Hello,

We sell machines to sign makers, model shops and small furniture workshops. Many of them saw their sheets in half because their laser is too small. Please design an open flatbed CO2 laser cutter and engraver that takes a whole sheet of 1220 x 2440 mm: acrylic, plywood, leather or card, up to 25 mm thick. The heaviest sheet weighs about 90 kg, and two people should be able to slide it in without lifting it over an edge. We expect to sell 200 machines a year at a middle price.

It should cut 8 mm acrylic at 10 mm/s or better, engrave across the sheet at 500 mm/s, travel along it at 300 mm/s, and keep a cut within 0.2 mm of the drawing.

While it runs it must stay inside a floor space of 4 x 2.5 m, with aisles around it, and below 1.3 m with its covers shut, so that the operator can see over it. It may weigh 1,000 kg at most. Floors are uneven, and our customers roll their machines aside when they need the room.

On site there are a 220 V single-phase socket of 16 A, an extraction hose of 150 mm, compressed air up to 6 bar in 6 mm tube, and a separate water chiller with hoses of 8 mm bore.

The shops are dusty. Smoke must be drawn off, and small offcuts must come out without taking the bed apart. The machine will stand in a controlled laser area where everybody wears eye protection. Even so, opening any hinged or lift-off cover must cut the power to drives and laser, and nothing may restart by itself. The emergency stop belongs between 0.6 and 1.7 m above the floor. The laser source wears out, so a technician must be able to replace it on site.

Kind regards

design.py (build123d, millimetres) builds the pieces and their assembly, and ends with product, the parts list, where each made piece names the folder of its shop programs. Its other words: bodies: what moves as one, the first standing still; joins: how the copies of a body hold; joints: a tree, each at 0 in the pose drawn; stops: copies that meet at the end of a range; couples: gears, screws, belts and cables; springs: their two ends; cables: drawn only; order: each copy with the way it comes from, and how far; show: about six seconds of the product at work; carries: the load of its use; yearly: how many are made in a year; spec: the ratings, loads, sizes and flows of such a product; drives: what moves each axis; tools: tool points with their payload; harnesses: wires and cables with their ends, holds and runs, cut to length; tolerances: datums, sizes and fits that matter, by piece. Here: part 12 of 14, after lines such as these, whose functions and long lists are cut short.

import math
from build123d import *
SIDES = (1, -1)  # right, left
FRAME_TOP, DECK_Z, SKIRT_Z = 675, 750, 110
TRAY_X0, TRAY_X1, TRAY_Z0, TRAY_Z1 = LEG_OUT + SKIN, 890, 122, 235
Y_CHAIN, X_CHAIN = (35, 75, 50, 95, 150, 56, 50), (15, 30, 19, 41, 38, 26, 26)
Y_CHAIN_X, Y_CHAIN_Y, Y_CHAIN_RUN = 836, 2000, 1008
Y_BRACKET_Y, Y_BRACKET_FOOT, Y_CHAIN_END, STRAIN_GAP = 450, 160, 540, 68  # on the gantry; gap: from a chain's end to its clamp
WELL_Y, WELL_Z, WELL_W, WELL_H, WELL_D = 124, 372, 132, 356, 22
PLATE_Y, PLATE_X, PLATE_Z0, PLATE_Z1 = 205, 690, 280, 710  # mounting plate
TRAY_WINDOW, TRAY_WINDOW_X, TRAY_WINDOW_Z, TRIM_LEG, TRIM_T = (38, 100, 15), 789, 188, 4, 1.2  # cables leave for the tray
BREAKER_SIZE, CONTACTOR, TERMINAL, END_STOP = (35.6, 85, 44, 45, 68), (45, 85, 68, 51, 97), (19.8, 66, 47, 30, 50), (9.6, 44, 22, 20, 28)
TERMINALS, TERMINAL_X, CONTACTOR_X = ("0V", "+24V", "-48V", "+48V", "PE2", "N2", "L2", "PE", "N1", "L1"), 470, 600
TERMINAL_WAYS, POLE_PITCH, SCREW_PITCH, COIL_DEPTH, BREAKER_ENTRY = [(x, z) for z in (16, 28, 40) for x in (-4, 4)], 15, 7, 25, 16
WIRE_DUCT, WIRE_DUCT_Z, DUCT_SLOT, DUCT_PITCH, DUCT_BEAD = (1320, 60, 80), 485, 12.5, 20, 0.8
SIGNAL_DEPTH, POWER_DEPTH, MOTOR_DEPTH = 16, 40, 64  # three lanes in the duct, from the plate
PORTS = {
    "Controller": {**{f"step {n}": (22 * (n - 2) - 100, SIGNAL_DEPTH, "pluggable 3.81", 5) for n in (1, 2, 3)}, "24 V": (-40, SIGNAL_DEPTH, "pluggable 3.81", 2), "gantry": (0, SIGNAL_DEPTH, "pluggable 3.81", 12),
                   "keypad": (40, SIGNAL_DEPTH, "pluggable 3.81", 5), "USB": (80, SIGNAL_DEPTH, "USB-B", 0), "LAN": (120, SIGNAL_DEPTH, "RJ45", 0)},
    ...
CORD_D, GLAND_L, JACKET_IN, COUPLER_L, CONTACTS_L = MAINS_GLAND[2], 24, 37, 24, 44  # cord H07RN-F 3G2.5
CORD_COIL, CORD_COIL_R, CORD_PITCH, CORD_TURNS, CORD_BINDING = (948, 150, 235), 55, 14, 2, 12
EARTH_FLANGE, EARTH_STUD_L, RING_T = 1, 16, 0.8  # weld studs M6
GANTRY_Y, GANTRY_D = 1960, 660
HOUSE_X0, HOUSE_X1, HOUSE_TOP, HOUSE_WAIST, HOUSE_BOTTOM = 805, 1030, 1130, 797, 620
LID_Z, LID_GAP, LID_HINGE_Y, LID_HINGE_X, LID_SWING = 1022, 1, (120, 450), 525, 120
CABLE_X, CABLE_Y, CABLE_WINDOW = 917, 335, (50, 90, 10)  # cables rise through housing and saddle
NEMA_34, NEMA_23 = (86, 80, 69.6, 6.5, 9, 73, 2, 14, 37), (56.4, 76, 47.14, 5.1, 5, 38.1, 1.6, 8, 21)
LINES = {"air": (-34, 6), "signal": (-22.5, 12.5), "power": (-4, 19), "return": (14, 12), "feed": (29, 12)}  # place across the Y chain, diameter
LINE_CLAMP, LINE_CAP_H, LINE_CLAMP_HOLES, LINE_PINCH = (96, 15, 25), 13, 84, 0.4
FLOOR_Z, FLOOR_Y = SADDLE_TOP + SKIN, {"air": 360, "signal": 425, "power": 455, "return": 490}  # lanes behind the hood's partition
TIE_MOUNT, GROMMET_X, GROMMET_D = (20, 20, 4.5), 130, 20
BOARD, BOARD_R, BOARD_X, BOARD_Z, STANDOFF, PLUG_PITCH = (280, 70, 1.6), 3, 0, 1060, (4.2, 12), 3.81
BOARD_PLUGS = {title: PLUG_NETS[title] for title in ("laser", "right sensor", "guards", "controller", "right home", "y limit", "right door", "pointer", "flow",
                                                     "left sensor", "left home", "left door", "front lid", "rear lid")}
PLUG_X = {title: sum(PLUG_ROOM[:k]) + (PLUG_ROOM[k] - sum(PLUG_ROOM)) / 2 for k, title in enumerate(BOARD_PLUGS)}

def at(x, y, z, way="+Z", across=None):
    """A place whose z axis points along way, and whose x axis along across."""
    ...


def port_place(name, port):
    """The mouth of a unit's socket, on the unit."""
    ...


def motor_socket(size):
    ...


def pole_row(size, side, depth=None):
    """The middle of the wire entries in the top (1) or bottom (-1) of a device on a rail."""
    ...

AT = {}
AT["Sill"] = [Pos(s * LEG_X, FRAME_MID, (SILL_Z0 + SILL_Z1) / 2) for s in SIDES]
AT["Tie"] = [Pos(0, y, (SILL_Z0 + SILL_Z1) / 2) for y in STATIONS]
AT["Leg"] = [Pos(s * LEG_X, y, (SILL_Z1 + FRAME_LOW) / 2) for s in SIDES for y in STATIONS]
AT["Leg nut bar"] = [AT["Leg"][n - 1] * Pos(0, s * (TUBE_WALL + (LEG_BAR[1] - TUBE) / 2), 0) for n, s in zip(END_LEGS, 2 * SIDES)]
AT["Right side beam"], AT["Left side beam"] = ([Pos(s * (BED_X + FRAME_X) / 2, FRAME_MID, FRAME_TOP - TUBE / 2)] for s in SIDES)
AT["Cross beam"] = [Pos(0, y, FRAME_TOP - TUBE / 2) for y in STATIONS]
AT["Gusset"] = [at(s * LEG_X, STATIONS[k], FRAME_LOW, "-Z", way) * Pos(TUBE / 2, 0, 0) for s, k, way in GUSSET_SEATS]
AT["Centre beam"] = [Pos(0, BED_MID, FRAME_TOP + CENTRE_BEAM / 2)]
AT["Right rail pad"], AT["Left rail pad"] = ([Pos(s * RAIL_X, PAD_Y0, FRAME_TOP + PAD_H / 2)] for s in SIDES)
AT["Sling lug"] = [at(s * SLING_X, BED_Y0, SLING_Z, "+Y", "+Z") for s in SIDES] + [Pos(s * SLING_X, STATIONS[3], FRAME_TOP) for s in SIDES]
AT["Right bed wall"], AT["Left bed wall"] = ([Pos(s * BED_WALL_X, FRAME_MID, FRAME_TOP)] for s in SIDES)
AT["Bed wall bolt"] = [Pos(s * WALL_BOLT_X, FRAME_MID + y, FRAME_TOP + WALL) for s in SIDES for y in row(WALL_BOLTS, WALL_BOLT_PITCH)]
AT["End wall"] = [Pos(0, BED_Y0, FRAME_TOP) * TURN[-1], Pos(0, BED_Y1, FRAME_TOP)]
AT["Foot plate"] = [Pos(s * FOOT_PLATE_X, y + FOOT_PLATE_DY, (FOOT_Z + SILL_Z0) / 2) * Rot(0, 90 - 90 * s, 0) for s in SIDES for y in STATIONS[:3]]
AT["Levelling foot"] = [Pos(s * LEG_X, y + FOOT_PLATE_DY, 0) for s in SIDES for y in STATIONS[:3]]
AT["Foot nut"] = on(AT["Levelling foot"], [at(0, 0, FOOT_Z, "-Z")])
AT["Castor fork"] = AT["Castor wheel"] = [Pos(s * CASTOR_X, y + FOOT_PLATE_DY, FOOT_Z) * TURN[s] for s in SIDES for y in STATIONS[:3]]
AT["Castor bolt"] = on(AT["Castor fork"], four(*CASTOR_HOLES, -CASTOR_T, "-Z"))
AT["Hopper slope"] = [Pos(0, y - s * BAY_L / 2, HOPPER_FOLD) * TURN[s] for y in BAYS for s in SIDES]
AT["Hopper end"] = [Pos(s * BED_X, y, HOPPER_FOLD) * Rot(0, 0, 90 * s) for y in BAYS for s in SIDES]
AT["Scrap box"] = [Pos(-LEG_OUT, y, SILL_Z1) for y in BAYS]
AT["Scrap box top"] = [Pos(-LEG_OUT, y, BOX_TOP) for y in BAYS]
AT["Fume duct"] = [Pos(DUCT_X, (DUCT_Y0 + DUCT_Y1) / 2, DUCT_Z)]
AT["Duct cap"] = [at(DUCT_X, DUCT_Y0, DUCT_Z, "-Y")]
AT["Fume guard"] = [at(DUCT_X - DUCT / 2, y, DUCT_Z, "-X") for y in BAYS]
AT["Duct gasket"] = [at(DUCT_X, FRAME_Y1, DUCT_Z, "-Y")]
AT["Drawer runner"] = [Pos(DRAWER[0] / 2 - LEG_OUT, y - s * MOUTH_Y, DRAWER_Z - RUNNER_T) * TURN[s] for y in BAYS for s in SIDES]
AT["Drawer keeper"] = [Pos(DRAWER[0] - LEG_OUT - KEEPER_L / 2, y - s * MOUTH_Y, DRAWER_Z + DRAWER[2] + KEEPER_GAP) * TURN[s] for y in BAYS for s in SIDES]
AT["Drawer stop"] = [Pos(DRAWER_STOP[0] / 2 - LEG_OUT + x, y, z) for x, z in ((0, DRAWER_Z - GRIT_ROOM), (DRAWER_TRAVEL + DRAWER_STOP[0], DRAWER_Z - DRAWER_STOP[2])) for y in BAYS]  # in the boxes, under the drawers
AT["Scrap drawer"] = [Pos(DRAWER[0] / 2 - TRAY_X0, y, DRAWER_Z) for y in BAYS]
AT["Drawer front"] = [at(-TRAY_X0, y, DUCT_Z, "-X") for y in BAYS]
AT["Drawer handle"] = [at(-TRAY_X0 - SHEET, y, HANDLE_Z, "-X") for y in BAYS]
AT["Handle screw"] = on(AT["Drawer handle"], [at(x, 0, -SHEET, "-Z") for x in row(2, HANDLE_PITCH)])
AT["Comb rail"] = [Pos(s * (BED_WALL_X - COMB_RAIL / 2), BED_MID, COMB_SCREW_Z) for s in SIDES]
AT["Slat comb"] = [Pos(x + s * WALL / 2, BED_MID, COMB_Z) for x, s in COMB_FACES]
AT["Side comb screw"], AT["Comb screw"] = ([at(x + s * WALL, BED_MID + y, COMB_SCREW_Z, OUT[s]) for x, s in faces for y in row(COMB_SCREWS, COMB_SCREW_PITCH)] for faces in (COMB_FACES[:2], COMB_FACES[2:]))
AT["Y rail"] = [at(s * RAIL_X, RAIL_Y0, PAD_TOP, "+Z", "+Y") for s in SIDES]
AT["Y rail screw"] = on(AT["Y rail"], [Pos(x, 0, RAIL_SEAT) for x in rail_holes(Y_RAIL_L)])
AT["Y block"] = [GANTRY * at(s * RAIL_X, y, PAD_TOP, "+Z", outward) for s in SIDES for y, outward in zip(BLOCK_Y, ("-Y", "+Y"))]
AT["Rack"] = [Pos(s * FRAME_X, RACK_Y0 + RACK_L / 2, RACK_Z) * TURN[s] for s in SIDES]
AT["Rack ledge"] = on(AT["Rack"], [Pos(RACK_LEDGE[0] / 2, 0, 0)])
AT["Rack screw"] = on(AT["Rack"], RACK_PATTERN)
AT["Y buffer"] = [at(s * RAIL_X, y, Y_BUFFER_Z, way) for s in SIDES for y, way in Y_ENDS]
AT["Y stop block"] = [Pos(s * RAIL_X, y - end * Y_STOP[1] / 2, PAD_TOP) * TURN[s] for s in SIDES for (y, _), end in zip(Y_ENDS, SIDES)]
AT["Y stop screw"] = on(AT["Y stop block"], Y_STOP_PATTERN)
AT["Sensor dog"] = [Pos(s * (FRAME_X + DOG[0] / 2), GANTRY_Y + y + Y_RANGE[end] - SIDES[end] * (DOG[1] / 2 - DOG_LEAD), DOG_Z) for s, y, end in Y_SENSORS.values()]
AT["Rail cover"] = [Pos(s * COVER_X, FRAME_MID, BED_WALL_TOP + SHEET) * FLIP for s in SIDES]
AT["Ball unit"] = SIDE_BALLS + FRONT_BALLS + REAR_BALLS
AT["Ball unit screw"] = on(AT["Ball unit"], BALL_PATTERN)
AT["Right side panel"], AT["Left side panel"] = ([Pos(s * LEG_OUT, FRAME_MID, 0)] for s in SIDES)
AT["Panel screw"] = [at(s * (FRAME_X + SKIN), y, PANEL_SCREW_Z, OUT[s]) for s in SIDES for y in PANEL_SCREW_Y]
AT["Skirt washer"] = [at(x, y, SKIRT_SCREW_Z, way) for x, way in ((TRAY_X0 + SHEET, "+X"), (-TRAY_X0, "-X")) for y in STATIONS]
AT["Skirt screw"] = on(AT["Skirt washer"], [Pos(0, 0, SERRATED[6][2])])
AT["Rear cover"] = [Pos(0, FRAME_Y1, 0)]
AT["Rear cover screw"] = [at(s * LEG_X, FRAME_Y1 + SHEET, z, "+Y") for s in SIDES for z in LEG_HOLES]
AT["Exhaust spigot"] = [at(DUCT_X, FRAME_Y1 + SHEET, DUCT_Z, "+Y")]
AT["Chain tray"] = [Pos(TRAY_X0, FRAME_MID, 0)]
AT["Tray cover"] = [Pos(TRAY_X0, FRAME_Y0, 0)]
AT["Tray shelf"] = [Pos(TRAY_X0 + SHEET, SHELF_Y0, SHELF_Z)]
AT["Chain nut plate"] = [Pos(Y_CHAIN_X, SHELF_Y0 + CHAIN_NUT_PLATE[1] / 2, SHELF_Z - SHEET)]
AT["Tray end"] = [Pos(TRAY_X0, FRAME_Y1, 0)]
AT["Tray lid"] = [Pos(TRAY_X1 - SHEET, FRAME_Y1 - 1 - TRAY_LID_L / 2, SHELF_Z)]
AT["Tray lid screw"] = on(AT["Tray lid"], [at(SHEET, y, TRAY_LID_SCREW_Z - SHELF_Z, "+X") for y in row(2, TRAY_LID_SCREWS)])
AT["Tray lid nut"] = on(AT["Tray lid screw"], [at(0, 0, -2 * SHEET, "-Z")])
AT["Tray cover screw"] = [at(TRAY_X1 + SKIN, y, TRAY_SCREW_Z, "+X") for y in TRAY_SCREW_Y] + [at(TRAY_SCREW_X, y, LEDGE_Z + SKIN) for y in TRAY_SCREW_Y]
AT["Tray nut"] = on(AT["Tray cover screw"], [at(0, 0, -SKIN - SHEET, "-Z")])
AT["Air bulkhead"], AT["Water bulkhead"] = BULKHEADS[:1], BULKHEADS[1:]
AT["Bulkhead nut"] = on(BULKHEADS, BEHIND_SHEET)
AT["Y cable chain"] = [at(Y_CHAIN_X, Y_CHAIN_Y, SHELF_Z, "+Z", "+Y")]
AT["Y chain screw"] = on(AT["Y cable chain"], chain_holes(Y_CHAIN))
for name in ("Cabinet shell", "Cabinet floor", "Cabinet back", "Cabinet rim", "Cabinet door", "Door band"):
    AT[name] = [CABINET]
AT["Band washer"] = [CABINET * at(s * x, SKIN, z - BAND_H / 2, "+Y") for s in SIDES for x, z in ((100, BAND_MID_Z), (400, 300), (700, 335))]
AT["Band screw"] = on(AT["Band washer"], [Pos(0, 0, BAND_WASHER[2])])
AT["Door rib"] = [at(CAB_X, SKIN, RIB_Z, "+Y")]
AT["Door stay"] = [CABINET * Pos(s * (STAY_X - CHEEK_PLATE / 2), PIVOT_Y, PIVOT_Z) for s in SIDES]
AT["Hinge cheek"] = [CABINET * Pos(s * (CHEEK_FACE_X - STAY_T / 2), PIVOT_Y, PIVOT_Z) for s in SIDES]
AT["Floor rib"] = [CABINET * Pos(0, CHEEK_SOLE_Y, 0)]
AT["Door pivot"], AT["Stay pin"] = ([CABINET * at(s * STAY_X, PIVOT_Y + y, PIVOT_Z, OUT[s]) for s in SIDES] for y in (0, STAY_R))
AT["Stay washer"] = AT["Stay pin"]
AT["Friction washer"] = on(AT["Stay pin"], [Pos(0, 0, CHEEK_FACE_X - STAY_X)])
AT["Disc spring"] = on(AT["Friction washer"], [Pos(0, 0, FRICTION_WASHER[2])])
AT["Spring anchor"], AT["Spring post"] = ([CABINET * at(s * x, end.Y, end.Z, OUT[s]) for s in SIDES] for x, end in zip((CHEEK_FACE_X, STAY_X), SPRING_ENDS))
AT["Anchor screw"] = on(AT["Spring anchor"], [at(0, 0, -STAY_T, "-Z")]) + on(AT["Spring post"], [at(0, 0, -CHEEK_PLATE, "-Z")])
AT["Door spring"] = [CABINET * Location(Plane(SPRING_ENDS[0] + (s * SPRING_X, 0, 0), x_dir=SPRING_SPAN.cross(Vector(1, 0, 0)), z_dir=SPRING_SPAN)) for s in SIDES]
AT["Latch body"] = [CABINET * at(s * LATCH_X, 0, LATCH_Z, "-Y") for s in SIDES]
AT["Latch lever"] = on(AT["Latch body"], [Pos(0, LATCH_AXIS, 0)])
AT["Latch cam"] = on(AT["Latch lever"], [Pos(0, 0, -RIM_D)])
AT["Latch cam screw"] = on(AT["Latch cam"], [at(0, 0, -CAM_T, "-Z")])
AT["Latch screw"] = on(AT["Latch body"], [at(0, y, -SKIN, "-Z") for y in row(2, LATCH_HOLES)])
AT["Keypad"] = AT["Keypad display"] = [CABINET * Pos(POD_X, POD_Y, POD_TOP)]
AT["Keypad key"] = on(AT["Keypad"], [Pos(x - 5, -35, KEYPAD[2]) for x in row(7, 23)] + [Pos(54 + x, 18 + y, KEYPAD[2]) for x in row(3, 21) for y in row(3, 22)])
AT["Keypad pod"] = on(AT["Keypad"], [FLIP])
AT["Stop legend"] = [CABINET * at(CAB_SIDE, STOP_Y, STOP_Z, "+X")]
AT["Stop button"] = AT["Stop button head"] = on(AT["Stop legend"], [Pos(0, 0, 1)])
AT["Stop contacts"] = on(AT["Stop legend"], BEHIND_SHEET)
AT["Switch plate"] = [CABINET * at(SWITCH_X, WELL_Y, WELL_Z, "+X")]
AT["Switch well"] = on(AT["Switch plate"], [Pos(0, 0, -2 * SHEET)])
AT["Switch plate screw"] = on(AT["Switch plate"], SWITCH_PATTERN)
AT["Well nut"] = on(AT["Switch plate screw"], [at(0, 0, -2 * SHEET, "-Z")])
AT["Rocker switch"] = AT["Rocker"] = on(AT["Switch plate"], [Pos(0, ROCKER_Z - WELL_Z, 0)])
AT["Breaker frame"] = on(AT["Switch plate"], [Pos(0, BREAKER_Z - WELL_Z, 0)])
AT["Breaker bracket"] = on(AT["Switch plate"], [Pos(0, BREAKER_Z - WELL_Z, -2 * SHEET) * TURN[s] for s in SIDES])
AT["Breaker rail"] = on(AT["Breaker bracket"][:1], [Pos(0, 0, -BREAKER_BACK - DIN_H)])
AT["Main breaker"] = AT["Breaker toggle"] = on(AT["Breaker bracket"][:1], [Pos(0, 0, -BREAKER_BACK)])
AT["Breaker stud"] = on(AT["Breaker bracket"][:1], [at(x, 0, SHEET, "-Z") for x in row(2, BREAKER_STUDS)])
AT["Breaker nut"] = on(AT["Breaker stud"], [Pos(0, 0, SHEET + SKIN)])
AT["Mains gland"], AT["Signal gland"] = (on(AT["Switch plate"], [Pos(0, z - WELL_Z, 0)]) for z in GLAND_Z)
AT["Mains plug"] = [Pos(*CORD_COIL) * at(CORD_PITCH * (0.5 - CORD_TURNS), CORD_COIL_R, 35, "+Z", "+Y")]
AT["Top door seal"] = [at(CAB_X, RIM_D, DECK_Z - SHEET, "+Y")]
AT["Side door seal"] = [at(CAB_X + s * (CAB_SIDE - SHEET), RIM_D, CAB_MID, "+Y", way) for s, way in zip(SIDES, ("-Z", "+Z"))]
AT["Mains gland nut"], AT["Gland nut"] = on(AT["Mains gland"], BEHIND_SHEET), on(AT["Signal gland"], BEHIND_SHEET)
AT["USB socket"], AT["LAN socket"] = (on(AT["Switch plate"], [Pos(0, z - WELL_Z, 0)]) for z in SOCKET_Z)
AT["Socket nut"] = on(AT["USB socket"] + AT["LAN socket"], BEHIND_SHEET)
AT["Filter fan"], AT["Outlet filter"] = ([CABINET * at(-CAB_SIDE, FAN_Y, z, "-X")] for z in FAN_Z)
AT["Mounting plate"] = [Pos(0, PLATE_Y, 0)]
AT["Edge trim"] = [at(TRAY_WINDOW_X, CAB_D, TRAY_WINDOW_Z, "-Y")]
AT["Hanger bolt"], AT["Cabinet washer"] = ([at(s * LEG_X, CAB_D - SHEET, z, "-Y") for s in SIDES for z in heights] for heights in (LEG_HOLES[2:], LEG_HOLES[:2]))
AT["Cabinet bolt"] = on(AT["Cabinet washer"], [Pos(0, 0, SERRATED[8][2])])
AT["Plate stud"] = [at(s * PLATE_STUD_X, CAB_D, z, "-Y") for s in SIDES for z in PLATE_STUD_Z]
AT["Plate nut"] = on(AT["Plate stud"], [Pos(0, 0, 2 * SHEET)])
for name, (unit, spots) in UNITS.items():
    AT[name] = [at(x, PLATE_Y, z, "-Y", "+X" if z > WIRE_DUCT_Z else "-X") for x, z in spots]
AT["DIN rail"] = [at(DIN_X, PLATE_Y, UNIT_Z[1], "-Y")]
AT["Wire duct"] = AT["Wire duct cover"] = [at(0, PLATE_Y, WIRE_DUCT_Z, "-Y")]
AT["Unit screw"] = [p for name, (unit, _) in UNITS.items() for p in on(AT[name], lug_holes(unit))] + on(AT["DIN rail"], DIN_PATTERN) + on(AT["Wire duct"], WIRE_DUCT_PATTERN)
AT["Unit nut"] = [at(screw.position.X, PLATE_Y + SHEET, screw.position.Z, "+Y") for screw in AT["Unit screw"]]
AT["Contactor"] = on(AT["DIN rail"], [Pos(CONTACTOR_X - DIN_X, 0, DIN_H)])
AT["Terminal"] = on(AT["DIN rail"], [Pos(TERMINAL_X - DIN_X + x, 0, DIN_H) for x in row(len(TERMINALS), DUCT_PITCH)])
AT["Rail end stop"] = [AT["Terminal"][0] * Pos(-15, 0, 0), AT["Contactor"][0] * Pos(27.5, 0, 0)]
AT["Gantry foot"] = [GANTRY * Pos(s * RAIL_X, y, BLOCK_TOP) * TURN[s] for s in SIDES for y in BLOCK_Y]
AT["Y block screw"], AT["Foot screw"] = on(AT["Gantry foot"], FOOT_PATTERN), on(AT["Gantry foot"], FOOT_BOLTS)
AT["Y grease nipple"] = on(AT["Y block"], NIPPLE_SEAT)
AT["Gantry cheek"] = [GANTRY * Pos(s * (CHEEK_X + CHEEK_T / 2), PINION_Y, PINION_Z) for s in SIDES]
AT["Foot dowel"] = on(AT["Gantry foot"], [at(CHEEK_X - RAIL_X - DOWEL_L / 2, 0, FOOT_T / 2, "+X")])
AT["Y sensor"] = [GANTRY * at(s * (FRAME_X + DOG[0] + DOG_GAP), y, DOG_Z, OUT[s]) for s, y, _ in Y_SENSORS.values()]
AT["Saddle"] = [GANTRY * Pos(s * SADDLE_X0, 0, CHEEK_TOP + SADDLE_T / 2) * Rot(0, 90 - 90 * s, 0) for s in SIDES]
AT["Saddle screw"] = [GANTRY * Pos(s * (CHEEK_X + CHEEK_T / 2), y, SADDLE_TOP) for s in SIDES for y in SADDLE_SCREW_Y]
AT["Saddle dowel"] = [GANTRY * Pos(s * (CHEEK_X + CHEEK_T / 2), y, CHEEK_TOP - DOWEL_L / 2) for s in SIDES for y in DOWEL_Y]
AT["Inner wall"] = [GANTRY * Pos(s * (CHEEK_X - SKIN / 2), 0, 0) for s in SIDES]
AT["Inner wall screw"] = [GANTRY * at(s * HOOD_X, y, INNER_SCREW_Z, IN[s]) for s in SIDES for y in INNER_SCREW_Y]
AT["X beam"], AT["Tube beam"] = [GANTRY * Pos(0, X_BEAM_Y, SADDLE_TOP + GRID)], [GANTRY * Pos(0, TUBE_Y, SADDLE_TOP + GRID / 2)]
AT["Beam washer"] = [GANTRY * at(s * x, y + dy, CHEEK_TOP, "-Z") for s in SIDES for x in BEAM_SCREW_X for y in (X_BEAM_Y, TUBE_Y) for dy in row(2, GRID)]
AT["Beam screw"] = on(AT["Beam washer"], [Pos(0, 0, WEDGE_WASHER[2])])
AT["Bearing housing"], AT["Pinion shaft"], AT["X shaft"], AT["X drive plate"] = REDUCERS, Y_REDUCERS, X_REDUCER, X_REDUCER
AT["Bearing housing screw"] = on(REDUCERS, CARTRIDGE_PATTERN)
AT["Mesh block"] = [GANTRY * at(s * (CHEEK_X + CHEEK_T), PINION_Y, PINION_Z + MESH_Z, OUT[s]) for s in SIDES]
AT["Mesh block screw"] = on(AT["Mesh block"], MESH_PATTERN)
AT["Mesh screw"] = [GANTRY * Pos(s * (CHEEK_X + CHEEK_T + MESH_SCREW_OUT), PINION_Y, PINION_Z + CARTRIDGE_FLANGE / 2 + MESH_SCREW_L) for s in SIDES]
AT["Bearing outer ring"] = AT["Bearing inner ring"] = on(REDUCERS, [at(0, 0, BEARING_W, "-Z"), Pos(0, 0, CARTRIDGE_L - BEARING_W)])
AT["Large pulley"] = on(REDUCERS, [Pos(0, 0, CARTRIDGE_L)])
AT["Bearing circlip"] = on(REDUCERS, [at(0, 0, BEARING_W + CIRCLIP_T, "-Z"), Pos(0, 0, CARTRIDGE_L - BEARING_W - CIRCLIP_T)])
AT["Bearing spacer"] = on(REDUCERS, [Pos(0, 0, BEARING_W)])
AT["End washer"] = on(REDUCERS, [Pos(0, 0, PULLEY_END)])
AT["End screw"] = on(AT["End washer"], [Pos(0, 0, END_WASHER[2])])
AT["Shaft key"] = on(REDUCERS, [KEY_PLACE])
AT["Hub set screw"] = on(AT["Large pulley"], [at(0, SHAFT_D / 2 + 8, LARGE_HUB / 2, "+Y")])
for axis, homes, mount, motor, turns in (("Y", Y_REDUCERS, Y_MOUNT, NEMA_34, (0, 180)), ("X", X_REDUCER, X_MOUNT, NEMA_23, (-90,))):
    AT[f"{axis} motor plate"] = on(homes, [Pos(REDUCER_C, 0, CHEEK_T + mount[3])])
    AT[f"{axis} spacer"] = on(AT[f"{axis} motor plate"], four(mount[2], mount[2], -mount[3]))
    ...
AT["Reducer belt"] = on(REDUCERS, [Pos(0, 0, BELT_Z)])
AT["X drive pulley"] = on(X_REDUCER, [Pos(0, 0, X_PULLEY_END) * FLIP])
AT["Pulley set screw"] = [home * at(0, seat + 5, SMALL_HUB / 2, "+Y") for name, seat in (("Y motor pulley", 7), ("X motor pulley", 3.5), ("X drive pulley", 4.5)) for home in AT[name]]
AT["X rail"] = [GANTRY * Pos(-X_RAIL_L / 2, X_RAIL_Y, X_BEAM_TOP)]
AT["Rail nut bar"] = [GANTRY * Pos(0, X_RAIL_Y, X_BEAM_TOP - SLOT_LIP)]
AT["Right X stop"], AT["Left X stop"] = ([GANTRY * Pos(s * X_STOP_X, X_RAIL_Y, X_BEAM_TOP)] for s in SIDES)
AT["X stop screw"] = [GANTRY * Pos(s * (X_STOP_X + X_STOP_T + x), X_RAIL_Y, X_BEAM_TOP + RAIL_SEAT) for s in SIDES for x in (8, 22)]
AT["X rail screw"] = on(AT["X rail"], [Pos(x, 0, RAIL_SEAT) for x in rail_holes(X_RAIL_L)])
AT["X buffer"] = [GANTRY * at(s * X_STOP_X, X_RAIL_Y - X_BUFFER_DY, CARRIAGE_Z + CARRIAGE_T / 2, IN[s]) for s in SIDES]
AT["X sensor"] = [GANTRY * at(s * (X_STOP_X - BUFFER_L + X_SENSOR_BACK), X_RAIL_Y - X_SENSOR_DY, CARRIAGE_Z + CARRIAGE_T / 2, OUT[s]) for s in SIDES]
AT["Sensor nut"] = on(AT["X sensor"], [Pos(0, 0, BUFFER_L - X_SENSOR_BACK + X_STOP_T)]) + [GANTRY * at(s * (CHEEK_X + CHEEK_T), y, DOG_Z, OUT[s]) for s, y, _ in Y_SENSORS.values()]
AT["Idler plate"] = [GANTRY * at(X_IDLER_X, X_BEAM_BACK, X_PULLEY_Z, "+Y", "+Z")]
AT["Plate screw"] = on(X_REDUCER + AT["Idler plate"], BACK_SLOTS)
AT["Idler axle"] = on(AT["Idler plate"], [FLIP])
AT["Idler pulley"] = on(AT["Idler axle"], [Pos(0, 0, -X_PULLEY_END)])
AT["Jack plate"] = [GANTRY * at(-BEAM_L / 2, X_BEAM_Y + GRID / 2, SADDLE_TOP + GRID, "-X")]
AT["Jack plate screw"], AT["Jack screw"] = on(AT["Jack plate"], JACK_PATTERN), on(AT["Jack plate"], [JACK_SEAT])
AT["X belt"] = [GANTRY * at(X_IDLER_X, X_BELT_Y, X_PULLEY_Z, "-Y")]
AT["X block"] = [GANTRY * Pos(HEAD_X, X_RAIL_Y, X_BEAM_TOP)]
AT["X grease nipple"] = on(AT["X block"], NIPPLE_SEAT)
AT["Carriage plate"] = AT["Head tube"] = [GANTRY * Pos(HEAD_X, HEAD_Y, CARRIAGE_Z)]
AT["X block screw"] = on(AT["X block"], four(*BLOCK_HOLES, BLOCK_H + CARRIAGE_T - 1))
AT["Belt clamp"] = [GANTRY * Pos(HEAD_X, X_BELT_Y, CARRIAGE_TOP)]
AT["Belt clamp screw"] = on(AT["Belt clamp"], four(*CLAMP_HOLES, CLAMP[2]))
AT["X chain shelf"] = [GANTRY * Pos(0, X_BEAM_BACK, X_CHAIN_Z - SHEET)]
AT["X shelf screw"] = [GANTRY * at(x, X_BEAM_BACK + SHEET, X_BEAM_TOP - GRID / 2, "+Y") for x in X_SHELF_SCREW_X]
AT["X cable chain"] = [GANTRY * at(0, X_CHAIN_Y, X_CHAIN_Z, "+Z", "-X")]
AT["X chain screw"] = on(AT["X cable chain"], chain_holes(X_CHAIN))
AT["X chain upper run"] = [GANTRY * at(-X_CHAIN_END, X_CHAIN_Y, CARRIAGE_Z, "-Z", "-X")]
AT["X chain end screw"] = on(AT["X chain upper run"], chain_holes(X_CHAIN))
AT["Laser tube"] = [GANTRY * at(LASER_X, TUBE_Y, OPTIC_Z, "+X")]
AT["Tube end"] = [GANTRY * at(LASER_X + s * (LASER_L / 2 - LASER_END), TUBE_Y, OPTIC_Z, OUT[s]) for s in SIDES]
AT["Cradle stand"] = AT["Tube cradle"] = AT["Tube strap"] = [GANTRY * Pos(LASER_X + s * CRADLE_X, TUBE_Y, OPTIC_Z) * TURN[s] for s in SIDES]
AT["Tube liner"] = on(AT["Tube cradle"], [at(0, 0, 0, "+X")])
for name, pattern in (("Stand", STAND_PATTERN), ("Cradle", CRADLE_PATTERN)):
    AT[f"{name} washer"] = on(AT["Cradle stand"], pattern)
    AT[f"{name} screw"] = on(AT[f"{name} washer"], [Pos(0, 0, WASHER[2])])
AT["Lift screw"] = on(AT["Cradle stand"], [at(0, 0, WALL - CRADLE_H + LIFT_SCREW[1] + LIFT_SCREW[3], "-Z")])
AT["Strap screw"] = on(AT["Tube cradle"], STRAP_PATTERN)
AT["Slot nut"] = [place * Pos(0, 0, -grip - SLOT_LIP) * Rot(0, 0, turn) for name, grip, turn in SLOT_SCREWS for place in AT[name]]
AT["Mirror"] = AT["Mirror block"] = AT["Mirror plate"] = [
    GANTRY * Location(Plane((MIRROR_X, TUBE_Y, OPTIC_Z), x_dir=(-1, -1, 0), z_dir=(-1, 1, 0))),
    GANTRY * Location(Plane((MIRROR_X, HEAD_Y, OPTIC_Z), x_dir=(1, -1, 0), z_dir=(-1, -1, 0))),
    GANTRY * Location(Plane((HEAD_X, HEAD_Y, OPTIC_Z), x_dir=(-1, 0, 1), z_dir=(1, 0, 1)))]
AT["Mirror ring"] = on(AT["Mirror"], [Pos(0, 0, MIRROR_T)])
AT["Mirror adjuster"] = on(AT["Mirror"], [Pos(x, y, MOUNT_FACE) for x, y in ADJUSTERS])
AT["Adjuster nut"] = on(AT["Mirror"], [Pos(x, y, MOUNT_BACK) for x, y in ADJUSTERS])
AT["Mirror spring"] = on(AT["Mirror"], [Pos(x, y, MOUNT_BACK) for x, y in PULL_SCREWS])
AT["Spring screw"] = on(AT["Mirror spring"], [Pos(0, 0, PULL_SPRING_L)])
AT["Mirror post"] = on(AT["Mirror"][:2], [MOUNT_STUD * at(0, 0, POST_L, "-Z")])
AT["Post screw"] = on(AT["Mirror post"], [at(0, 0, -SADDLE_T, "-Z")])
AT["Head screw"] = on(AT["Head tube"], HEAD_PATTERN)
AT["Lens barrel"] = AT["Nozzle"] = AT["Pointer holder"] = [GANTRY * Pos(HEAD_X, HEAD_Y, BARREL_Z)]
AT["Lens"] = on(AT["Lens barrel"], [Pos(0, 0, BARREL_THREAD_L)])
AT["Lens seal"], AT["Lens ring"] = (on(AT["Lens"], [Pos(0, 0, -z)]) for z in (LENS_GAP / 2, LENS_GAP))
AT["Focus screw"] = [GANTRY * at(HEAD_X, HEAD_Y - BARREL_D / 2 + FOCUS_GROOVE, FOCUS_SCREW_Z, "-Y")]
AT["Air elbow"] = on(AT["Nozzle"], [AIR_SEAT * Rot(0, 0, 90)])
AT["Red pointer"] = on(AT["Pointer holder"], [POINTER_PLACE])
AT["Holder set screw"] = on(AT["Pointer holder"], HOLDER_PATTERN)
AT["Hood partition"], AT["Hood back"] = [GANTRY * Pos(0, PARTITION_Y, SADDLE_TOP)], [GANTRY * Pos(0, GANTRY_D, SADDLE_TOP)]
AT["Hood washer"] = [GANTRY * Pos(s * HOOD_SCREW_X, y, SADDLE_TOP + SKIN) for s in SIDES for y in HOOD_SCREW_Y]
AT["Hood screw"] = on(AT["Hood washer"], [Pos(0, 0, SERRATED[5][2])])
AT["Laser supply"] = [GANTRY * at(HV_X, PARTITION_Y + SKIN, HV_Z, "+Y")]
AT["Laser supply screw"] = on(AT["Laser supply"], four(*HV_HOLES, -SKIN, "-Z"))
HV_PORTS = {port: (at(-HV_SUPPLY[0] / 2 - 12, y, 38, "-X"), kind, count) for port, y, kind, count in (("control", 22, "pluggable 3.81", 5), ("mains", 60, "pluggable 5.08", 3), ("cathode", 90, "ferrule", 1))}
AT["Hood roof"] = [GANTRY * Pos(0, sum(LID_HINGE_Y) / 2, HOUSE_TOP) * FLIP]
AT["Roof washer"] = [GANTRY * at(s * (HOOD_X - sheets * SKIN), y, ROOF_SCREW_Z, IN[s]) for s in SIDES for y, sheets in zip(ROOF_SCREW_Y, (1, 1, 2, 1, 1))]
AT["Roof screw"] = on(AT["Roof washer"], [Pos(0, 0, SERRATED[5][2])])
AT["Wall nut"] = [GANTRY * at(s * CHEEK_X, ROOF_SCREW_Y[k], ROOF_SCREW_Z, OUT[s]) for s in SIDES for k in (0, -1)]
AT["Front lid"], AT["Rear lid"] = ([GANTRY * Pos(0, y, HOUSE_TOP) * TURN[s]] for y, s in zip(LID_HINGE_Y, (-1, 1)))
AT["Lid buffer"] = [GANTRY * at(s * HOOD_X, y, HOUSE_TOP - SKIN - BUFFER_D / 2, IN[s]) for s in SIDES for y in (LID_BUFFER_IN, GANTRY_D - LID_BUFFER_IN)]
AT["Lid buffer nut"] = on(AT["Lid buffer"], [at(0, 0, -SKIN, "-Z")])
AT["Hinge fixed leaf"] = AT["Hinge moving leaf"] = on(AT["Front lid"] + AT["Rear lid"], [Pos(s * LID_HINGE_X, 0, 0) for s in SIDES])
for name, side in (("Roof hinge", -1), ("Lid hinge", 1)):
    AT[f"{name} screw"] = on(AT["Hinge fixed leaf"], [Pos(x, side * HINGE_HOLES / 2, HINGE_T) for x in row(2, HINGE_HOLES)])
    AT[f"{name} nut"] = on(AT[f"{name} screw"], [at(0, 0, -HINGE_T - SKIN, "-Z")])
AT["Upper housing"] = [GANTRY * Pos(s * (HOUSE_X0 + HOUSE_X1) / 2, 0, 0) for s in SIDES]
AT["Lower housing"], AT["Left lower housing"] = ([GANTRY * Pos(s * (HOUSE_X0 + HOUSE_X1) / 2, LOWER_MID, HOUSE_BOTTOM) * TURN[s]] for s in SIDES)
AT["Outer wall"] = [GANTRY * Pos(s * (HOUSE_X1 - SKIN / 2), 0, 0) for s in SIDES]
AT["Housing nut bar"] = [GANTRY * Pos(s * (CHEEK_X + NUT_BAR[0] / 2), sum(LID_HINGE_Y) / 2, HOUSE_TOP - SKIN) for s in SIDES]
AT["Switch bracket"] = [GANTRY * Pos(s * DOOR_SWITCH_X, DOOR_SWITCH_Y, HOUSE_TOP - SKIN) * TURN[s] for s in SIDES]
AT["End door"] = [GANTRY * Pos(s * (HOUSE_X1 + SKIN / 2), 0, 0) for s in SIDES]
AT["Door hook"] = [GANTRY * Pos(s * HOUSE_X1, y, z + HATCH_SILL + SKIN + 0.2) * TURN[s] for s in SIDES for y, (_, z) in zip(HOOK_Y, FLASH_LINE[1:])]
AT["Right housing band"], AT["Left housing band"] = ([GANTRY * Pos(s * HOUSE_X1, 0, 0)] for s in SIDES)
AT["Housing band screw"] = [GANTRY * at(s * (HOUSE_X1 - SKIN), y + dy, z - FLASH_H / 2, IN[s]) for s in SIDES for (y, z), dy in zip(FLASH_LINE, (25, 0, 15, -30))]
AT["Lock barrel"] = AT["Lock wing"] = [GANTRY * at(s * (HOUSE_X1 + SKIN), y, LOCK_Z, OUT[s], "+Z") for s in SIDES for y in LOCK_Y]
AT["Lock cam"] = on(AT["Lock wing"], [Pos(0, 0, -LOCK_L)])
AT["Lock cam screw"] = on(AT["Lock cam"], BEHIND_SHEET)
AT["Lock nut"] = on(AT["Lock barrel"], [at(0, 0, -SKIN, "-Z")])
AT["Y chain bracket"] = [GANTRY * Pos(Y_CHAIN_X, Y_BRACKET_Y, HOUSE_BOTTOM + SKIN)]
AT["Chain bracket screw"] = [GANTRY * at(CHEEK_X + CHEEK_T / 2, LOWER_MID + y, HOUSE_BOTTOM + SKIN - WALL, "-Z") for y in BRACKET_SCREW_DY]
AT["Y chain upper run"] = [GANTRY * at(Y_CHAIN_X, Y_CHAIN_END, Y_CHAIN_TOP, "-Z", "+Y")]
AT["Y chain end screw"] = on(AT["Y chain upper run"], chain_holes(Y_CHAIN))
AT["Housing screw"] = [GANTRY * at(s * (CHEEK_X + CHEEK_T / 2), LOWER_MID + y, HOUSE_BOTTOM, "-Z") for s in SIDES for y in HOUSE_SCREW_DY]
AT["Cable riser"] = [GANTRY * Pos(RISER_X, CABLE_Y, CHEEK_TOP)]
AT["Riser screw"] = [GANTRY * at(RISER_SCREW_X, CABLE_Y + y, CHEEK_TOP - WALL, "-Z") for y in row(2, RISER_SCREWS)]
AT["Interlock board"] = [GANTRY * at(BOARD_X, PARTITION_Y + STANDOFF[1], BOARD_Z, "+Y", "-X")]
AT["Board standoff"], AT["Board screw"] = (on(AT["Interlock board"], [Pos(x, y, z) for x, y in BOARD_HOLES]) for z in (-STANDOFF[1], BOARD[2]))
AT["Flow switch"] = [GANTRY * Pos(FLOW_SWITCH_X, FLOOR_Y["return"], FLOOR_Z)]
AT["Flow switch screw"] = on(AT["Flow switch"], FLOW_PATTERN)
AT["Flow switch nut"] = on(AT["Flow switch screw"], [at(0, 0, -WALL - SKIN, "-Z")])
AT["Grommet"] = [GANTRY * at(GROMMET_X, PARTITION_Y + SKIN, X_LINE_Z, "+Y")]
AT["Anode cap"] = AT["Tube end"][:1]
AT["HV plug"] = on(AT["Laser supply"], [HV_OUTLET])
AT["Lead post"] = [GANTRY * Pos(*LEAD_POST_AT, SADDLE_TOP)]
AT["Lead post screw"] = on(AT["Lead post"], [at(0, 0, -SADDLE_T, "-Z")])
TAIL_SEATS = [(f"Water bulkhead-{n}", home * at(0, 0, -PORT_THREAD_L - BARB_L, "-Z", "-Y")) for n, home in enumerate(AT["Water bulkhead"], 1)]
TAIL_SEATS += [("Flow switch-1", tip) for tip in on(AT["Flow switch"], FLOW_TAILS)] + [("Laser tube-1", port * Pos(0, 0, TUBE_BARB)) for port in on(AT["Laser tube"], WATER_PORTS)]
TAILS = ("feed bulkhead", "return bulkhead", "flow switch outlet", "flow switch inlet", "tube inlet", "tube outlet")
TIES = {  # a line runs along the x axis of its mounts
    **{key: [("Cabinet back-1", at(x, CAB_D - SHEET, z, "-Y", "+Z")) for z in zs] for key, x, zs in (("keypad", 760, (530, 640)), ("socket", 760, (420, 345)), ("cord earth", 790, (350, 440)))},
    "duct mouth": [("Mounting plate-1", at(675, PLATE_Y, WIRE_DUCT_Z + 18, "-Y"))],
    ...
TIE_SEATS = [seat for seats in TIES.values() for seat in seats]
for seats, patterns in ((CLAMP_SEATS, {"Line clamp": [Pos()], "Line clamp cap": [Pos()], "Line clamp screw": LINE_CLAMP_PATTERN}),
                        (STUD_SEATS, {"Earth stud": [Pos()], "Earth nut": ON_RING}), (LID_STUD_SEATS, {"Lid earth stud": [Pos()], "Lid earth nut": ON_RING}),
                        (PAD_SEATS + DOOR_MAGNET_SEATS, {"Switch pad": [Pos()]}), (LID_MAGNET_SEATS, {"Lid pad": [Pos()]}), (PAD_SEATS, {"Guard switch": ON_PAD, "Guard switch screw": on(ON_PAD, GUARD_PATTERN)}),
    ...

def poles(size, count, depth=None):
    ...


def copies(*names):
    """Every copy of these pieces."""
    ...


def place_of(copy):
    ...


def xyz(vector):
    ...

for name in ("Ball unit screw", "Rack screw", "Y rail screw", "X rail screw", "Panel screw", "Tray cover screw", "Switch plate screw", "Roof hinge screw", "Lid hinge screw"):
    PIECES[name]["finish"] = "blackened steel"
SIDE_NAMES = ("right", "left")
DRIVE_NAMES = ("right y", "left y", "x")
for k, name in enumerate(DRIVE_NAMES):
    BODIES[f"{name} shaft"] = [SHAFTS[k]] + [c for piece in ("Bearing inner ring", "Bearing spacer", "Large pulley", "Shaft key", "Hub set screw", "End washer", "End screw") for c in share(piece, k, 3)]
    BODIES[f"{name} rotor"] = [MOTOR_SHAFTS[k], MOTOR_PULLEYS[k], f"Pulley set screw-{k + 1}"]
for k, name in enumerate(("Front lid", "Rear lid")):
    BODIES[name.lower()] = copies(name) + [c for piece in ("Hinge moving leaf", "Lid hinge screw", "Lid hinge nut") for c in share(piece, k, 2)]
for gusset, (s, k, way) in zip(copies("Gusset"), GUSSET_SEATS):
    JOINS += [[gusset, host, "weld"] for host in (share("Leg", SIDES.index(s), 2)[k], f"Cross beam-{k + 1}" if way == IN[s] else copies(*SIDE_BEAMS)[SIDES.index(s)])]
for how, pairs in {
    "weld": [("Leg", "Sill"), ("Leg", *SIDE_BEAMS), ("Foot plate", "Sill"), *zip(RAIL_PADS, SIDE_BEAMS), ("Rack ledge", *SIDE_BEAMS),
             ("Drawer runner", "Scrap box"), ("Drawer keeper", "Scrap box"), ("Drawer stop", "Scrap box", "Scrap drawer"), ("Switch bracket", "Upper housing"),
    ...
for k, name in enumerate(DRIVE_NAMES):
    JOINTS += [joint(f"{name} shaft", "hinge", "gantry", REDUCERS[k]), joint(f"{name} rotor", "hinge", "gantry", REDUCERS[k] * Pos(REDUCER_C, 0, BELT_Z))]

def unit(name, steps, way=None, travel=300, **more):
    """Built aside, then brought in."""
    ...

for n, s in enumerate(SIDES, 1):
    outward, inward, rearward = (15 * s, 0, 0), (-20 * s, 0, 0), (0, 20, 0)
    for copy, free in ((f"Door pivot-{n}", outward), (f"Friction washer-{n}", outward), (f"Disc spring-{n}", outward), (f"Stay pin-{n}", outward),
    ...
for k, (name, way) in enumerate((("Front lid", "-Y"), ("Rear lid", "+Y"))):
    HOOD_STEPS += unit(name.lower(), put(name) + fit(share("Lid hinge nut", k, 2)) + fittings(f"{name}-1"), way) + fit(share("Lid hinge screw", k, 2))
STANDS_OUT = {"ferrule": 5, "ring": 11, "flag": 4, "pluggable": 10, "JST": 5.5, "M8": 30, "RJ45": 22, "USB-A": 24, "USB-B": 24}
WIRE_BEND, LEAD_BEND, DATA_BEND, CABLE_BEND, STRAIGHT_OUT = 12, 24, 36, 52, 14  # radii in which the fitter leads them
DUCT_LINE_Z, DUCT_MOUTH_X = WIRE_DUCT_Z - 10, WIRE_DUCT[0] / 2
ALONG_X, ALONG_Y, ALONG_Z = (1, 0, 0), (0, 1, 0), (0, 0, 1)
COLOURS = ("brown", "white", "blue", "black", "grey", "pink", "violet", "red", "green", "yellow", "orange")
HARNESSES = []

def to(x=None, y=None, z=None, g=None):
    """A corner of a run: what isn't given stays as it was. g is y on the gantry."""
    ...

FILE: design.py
def rounded(points, radius):
    """The points and the length of a line whose corners are rounded, by less where there is no room."""
    legs = [b - a for a, b in zip(points, points[1:])]
    turns = [math.radians(a.get_angle(b)) for a, b in zip(legs, legs[1:])]
    wants = [0] + [radius * math.tan(turn / 2) for turn in turns] + [0]
    line, length = [], sum(leg.length for leg in legs)
    for k, turn in enumerate(turns):
        r = radius * min(1, *(0.98 * legs[n].length / (wants[n] + wants[n + 1]) for n in (k, k + 1)))
        back, ahead, reach = -legs[k].normalized(), legs[k + 1].normalized(), r * math.tan(turn / 2)
        line += [points[k + 1] + step for step in (back * reach, (back + ahead).normalized() * (r / math.cos(turn / 2) - r), ahead * reach)]
        length -= 2 * reach - r * turn
    return [[round(v, 1) for v in point] for point in line if min((point - points[n]).length for n in (0, -1)) > STRAIGHT_OUT], length

class Harness:
    """Its ends and holds give their names back; a run names them in turn, with corners between, and is cut to the length of that way."""

    def __init__(self, name, after="@chain end"):
        self.spots, self.taken, self.words = {}, [], {"name": name, "after": after, "ends": {}, "holds": {}, "runs": [], "wires": [], "cables": []}
        HARNESSES.append(self.words)

    def end(self, name, copy, by, place=Pos(), **more):
        """place: on that copy, its z axis the way out, its x axis along the poles."""
        place = place_of(copy) * place
        self.words["ends"][name] = {"on": copy, "by": by, "at": xyz(place.position), "out": xyz(place.z_axis.direction), "row": xyz(place.x_axis.direction), **more}
        self.spots[name] = (place * Pos(0, 0, STANDS_OUT.get(by.split()[0], 0))).position
        return name

    def socket(self, name, copy, place, kind, count):
        return self.end(name, copy, kind, place, pitch=SCREW_PITCH) if kind == "ferrule" else self.end(name, copy, f"{kind} {count or ''}".strip(), place, keyed="label")

    def port(self, unit, port, n=1):
        return self.socket(f"{unit.lower()}{f' {n}' * (len(AT[unit]) > 1)} {port}", f"{unit}-{n}", port_place(unit, port), *PORTS[unit][port][2:])

    def plug(self, title):
        """On the interlock board."""
        self.words["ends"][name := f"{title} plug"] = {"board": "Interlock board-1", "ref": f"J{list(BOARD_PLUGS).index(title) + 1}", "keyed": "coding tabs"}
        self.spots[name] = (AT["Interlock board"][0] * Pos(PLUG_X[title], -BOARD[1] / 2 - STANDS_OUT["pluggable"], BOARD[2] + 3.6)).position
        return name

    def block(self, name, ways):
        """ways: each pole's distribution block and entry."""
        entries = [AT["Terminal"][TERMINALS.index(net)] * pole_row(TERMINAL, -1, TERMINAL_WAYS[way][1]) * Pos(TERMINAL_WAYS[way][0], 0, 0) for net, way in ways]
        copy, middle = f"Terminal-{TERMINALS.index(ways[len(ways) // 2][0]) + 1}", sum((entry.position for entry in entries), Vector()) / len(entries)
        return self.end(name, copy, "ferrule", place_of(copy).inverse() * at(*middle, "-Z"), pins={str(n + 1): xyz(entry.position) for n, entry in enumerate(entries)})

    def ring(self, name, n, piece="Earth stud", **more):
        return self.end(name, f"{piece}-{n}", "ring M6", at(0, 0, EARTH_FLANGE, "+X", "+Z"), **more)

    def tail(self, name):
        n = TAILS.index(name)
        copy, tip = TAIL_SEATS[n]
        return self.end(name, copy, "fitting", place_of(copy).inverse() * tip, drawn=f"Hose end-{n + 1}")

    def hold(self, name, spot, along, **how):
        """A loose breakout, unless it says how it is held."""
        self.words["holds"][name], self.spots[name] = {**how, "at": xyz(spot), "along": xyz(along)}, Vector(spot)
        return name

    def ties(self, key, d, first=0, last=None):
        return [self.hold(f"{key} tie {n}", (seat[1] * Pos(0, 0, TIE_MOUNT[2] + d / 2)).position, seat[1].x_axis.direction, tie=f"Tie mount-{TIE_SEATS.index(seat) + 1}")
                for n, seat in list(enumerate(TIES[key], 1))[first:last]]

    def run(self, *way, bend=WIRE_BEND, slack=0, **more):
        via, points = [way[0]], [self.spots[way[0]]]
        for stop in way[1:]:
            if isinstance(stop, str):
                line, length = rounded(points + [self.spots[stop]], bend)
                via, points = via + [math.ceil(length + slack), *(map(xyz, points[1:]) if "dressed" in more else line), stop], [self.spots[stop]]
            else:
                points.append(Vector(*(old if new is None else new for old, new in zip(points[-1], stop))))
        self.words["runs"].append({"via": via, **more})

    def chain(self, fixed, moving, chain, turn_at):
        """turn_at: where its bend begins, along the chain."""
        along = Vector(self.words["holds"][fixed]["along"])
        self.words["runs"].append({"via": [fixed, round(2 * turn_at - (self.spots[fixed] + self.spots[moving]).dot(along) + math.pi * chain[4]), moving], "chain": True})

    def y_chain(self, line, first=1):
        """From the clamp at the chain's fixed end to the upper one on the riser; gives these two."""
        lane = Pos(LINES[line][0], 0, LINE_CLAMP[2])
        fixed, moving, low, high = (self.hold(f"clamp {first + n - 1}", (place * lane).position, ALONG_Y if n < 3 else ALONG_Z, by=f"Line clamp cap-{n}", after=f"Line clamp cap-{n}")
                                    for n, place in enumerate(AT["Line clamp"], 1))
        self.chain(fixed, moving, Y_CHAIN, Y_CHAIN_Y + Y_CHAIN_RUN)
        self.run(moving, to(g=Y_BRACKET_Y - 8), to(x=CABLE_X, g=CABLE_Y + LINES[line][0]), low, high, bend=CABLE_BEND, **({"cover": "ties"} if line == "power" else {}))
        return fixed, high

    def duct(self, depth, taps):
        """Leads ends into a lane of the duct. taps: the end, how far along the lane it joins, corners before. Gives the breakout at the duct's right end."""
        y, inside = PLATE_Y - depth, {"in": "Wire duct-1", "dressed": True}
        slots = [DUCT_PITCH * round((corners[-1][0] if corners else self.spots[name].X) / DUCT_PITCH) for name, _, *corners in taps]
        joints = {x: self.hold(f"duct {x}", (x, y, DUCT_LINE_Z), ALONG_X) for x in sorted(slot + tap[1] for slot, tap in zip(slots, taps))[1:]}
        for slot, (name, reach, *corners) in zip(slots, taps):
            spot = self.spots[name]
            corners = corners or [to(z=spot.Z + math.copysign(22, DUCT_LINE_Z - spot.Z))] * (abs(spot.Y - y) + abs(spot.X - slot) > 1)
            how = {"bend": 0.8 * abs(reach), **inside} if abs(reach) > DUCT_PITCH else {"dressed": True}
            self.run(name, *corners, to(slot, y, DUCT_LINE_Z), joints[max(slot + reach, min(joints))], **how)
        self.run(*joints.values(), mouth := self.hold("duct mouth", (DUCT_MOUTH_X, y, DUCT_LINE_Z), ALONG_X), **inside)
        return mouth

    def wire(self, net, a, b, size, amps=0):
        """Each wire takes the next free pole of both its ends."""
        self.taken += [a, b]
        self.words["wires"].append([net, *(f"{end}.{self.taken.count(end)}" for end in (a, b)), size, *[amps] * (amps > 0)])

    def cable(self, kind, a, b, nets=(), amps=0.05, poles=None, colours=COLOURS, **more):
        """poles: at b, if not the same as at a. A screen's drain wire takes the last pole, which each unit ties to its earthed case."""
        cores = [[net, str(n + 1), str(poles[n] if poles else n + 1), "screen" if net == "SCREEN" else colours[n], amps * (net not in ("PE", "SCREEN"))] for n, net in enumerate(nets)]
        self.words["cables"].append({"kind": kind, "from": a, "to": b, **({"cores": cores} if cores else {}), **more})


MAINS_COLOURS = ("brown", "blue", "green-yellow")
LIVE, NEUTRAL, EARTH = (f"2.5 mm2 {colour}" for colour in MAINS_COLOURS)
FLEX_EARTH = "2.5 mm2 flex green-yellow"
DRIVERS = (1, 2, 3)  # right Y, left Y, X


def mains_cord():
    """It hangs from its gland in a bound coil. Its earth core has the most slack."""
    h, (x, y, z) = Harness("Mains cord"), CORD_COIL
    plug, inlet = h.end("plug", "Mains plug-1", "mould", at(0, 0, 0, "-Z")), h.end("breaker line", "Main breaker-1", "ferrule", pole_row(BREAKER_SIZE, -1, BREAKER_ENTRY), pitch=POLE_PITCH)
    earth, strip, gland = h.block("earth", [("PE", 4)]), "jacket end", h.hold("gland", (AT["Mains gland"][0] * Pos(0, 0, GLAND_L / 2)).position, ALONG_X, by="Mains gland-1")
    h.spots[strip] = h.spots[gland] - (GLAND_L / 2 + JACKET_IN, 0, 0)
    h.words["ends"][strip] = {"by": "strip", "at": xyz(h.spots[strip]), "along": ALONG_X}
    way, front, rear, half = [strip, gland, to(x=x), to(y=y - CORD_COIL_R, z=z + 30)], y - CORD_COIL_R, y + CORD_COIL_R, CORD_BINDING / 2
    for turn in range(CORD_TURNS):
        low, high = (h.hold(f"coil {2 * turn + n}", (x - CORD_PITCH * (turn + 0.5), rear, z - s * half), ALONG_Z) for n, s in enumerate(SIDES, 1))
        h.run(*way, to(z=z - CORD_COIL_R - half), to(h.spots[low].X, rear), low, bend=CORD_COIL_R)
        h.run(low, high, cover="white tape")
        way = [high, to(z=z + CORD_COIL_R + half), to(x - CORD_PITCH * (turn + 1), front)]
    h.run(high, plug)
    h.run(strip, to(x=h.spots[inlet].X), inlet, dressed=True, cover="sleeve")
    low, high, mouth = h.ties("cord earth", 3.7) + h.ties("duct mouth", 3.7)
    h.run(strip, to(x=h.spots[low].X), to(z=315), to(y=h.spots[low].Y), low, high, to(z=h.spots[mouth].Z), to(y=h.spots[mouth].Y), mouth, dressed=True)
    h.run(mouth, to(x=650), to(x=590, y=h.spots[earth].Y - 12, z=DUCT_LINE_Z + 18), to(x=h.spots[earth].X), to(z=535), to(y=h.spots[earth].Y, z=565), earth, dressed=True, **{"in": "Wire duct-1"})
    h.cable("3x2.5 rubber cable", plug, strip, ("L", "N", "PE"), 8.8, colours=MAINS_COLOURS, d=CORD_D)
    h.wire("L", strip, inlet, LIVE, 8.8)
    h.wire("N", strip, inlet, NEUTRAL, 8.8)
    h.wire("PE", strip, earth, EARTH)


def cabinet_power():
    h = Harness("Cabinet power")
    blocks = {net: h.block(net, [(net, way) for way in range(ways)]) for net, ways in (("L1", 3), ("N1", 3), ("PE", 3), ("L2", 2), ("N2", 2), ("PE2", 3), ("+48V", 4), ("-48V", 4))}
    line, load, control, motor, bus = (h.port(*port) for port in (("Mains filter", "line"), ("Mains filter", "load"), ("Control supply", "mains"), ("Motor supply", "mains"), ("Motor supply", "48 V")))
    drivers = [h.port("Stepper driver", "48 V", n) for n in DRIVERS]
    feed, switched = (h.end(f"contactor {name}", "Contactor-1", "ferrule", pole_row(CONTACTOR, s), pitch=2 * POLE_PITCH) for name, s in zip(("line", "load"), SIDES))
    fused = h.end("breaker load", "Main breaker-1", "ferrule", pole_row(BREAKER_SIZE, 1, BREAKER_ENTRY), pitch=POLE_PITCH)
    taps = [(end, 20) for end in (*drivers, bus, motor, control, line)] + [(end, -20) for end in (*blocks.values(), load, switched)]
    mouth = h.duct(POWER_DEPTH, taps + [(feed, -20, to(z=h.spots[feed].Z + 20), to(x=CONTACTOR_X + 40))])
    h.run(mouth, to(x=770), to(x=h.spots[fused].X, y=WELL_Y), fused, dressed=True)
    high, low = h.ties("cabinet earth", 3.7)
    h.run(mouth, to(x=h.spots[high].X), to(z=440), to(y=h.spots[high].Y, z=400), high, to(z=265), to(y=h.spots[low].Y, z=235), low, to(z=170), to(y=195, z=140), to(z=SKIRT_Z + 5), h.ring("cabinet earth", 1), dressed=True)
    for pole, size in (("L", LIVE), ("N", NEUTRAL)):
        before, after = blocks[f"{pole}1"], blocks[f"{pole}2"]
        for net, a, b, amps in ((f"{pole}0", fused, line, 8.8), (before, load, before, 8.8), (before, before, control, 0.6), (before, before, feed, 8.2), (after, switched, after, 8.2), (after, after, motor, 3.2)):
            h.wire(net, a, b, size, amps)
    for block, end in (("PE", "PE2"), ("PE", line), ("PE", control), ("PE2", motor), ("PE2", "cabinet earth")):
        h.wire("PE", block, end, EARTH)
    for net, colour in (("+48V", "red"), ("-48V", "black")):
        h.wire(net, bus, net, f"2.5 mm2 {colour}", 10)
        for driver, amps in zip(drivers, (4, 4, 2)):
            h.wire(net, net, driver, f"1.5 mm2 {colour}", amps)


def bonds():
    h = Harness("Door bond", "Earth nut-3")
    h.run(h.ring("floor", 2), to(x=570), to(600, 50, 170), to(640, 12, 180), h.ring("door", 3), bend=DATA_BEND, slack=10)
    h.wire("PE", "floor", "door", FLEX_EARTH)

    h = Harness("Switch plate bond", "@switches")
    h.run(h.ring("back", 5, after="@chain end"), to(z=285), to(y=200, z=300), to(y=170, z=285), to(868, 158, 305), h.ring("plate", 6), slack=10)
    h.wire("PE", "back", "plate", FLEX_EARTH)

    for k, (name, hinge, s) in enumerate(zip(("Rear lid", "Front lid"), LID_HINGE_Y[::-1], SIDES)):
        h = Harness(f"{name} bond", f"@{name.lower()}")
        h.run(h.ring("roof", k + 7), to(x=-250), to(x=-225, g=hinge - 15 * s, z=1075), to(x=-185, g=hinge + 20 * s), to(x=-160, g=hinge + 30 * s, z=HOUSE_TOP - 5), h.ring("lid", k + 1, "Lid earth stud"), bend=LEAD_BEND)
        h.wire("PE", "roof", "lid", FLEX_EARTH)
    for k, (side, s) in enumerate(zip(SIDE_NAMES, SIDES)):  # the loop lets a door be lifted off its hooks
        h = Harness(f"{side.title()} end door bond", f"@{side} end door")
        h.run(h.ring("door", k + 11), to(z=875), to(x=s * 1010, z=850), to(z=750), to(g=290), to(z=790), to(x=s * 1026, z=820), h.ring("wall", k + 9), bend=DATA_BEND)
        h.wire("PE", "wall", "door", FLEX_EARTH)


def gantry_power():
    h, d, lane, floor = Harness("Gantry power"), LINES["power"][1], FLOOR_Y["power"], FLOOR_Z + TIE_MOUNT[2]
    drivers = [h.port("Stepper driver", "motor", n) for n in DRIVERS]
    mains, earth = h.block("laser mains", [("L2", 4), ("N2", 4), ("PE2", 4)]), h.block("earth", [("PE", 5)])
    mouth = h.duct(MOTOR_DEPTH, [(end, 60) for end in (*drivers, mains)] + [(earth, 20)])
    fixed, high = h.y_chain("power")
    h.run(mouth, to(x=720), to(y=130, z=320), to(TRAY_WINDOW_X, 110, 160), to(y=290), to(h.spots[fixed].X, 400, TRAY_Z0 + 16), *h.ties("tray power", d), to(y=1600), to(y=1850, z=h.spots[fixed].Z), fixed, bend=CABLE_BEND, cover="ties")
    right, left, x = (h.end(name, copy, "JST VH 5", motor_socket(size), keyed="label") for name, copy, size in zip(DRIVE_NAMES, copies("Y motor", "X motor"), (NEMA_34, NEMA_34, NEMA_23)))
    fork, tap = h.hold("saddle", h.spots[high] + (0, 0, 45), ALONG_Z), h.hold("laser tap", (270, GANTRY_Y + lane, floor + 7), ALONG_X)
    h.run(high, fork, to(z=890), to(x=780, g=lane, z=floor + 7), *h.ties("floor power", 14, 0, 2), tap, *h.ties("floor power", 7.5, 2),
          to(x=-760), to(x=-850, z=885), to(*xyz(h.spots[left])[:2]), left, bend=CABLE_BEND)
    h.run(fork, to(z=890), to(*xyz(h.spots[right])[:2]), right, bend=CABLE_BEND)
    h.run(fork, to(z=890), to(*xyz(h.spots[x])[:2], 970), x, bend=CABLE_BEND)
    supply = h.socket("laser supply", "Laser supply-1", *HV_PORTS["mains"])
    h.run(tap, to(x=190), to(None, *xyz(h.spots[supply])[1:]), supply, bend=DATA_BEND)
    h.run(tap, to(x=215), to(g=FLOOR_Y["signal"], z=floor + 18), to(g=405, z=FLOOR_Z + 4), h.ring("gantry earth", 4))
    for name, driver, motor, amps in zip(("Y1", "Y2", "X"), drivers, (right, left, x), (5.5, 5.5, 2.8)):
        h.cable("4x1.0 screened chain cable", driver, motor, [f"{name} {phase}" for phase in ("A+", "A-", "B+", "B-")] + ["SCREEN"], amps)
    h.cable("3x2.5 chain cable", mains, supply, ("L2", "N2", "PE"), 5, colours=MAINS_COLOURS)
    h.wire("PE", earth, "gantry earth", FLEX_EARTH)
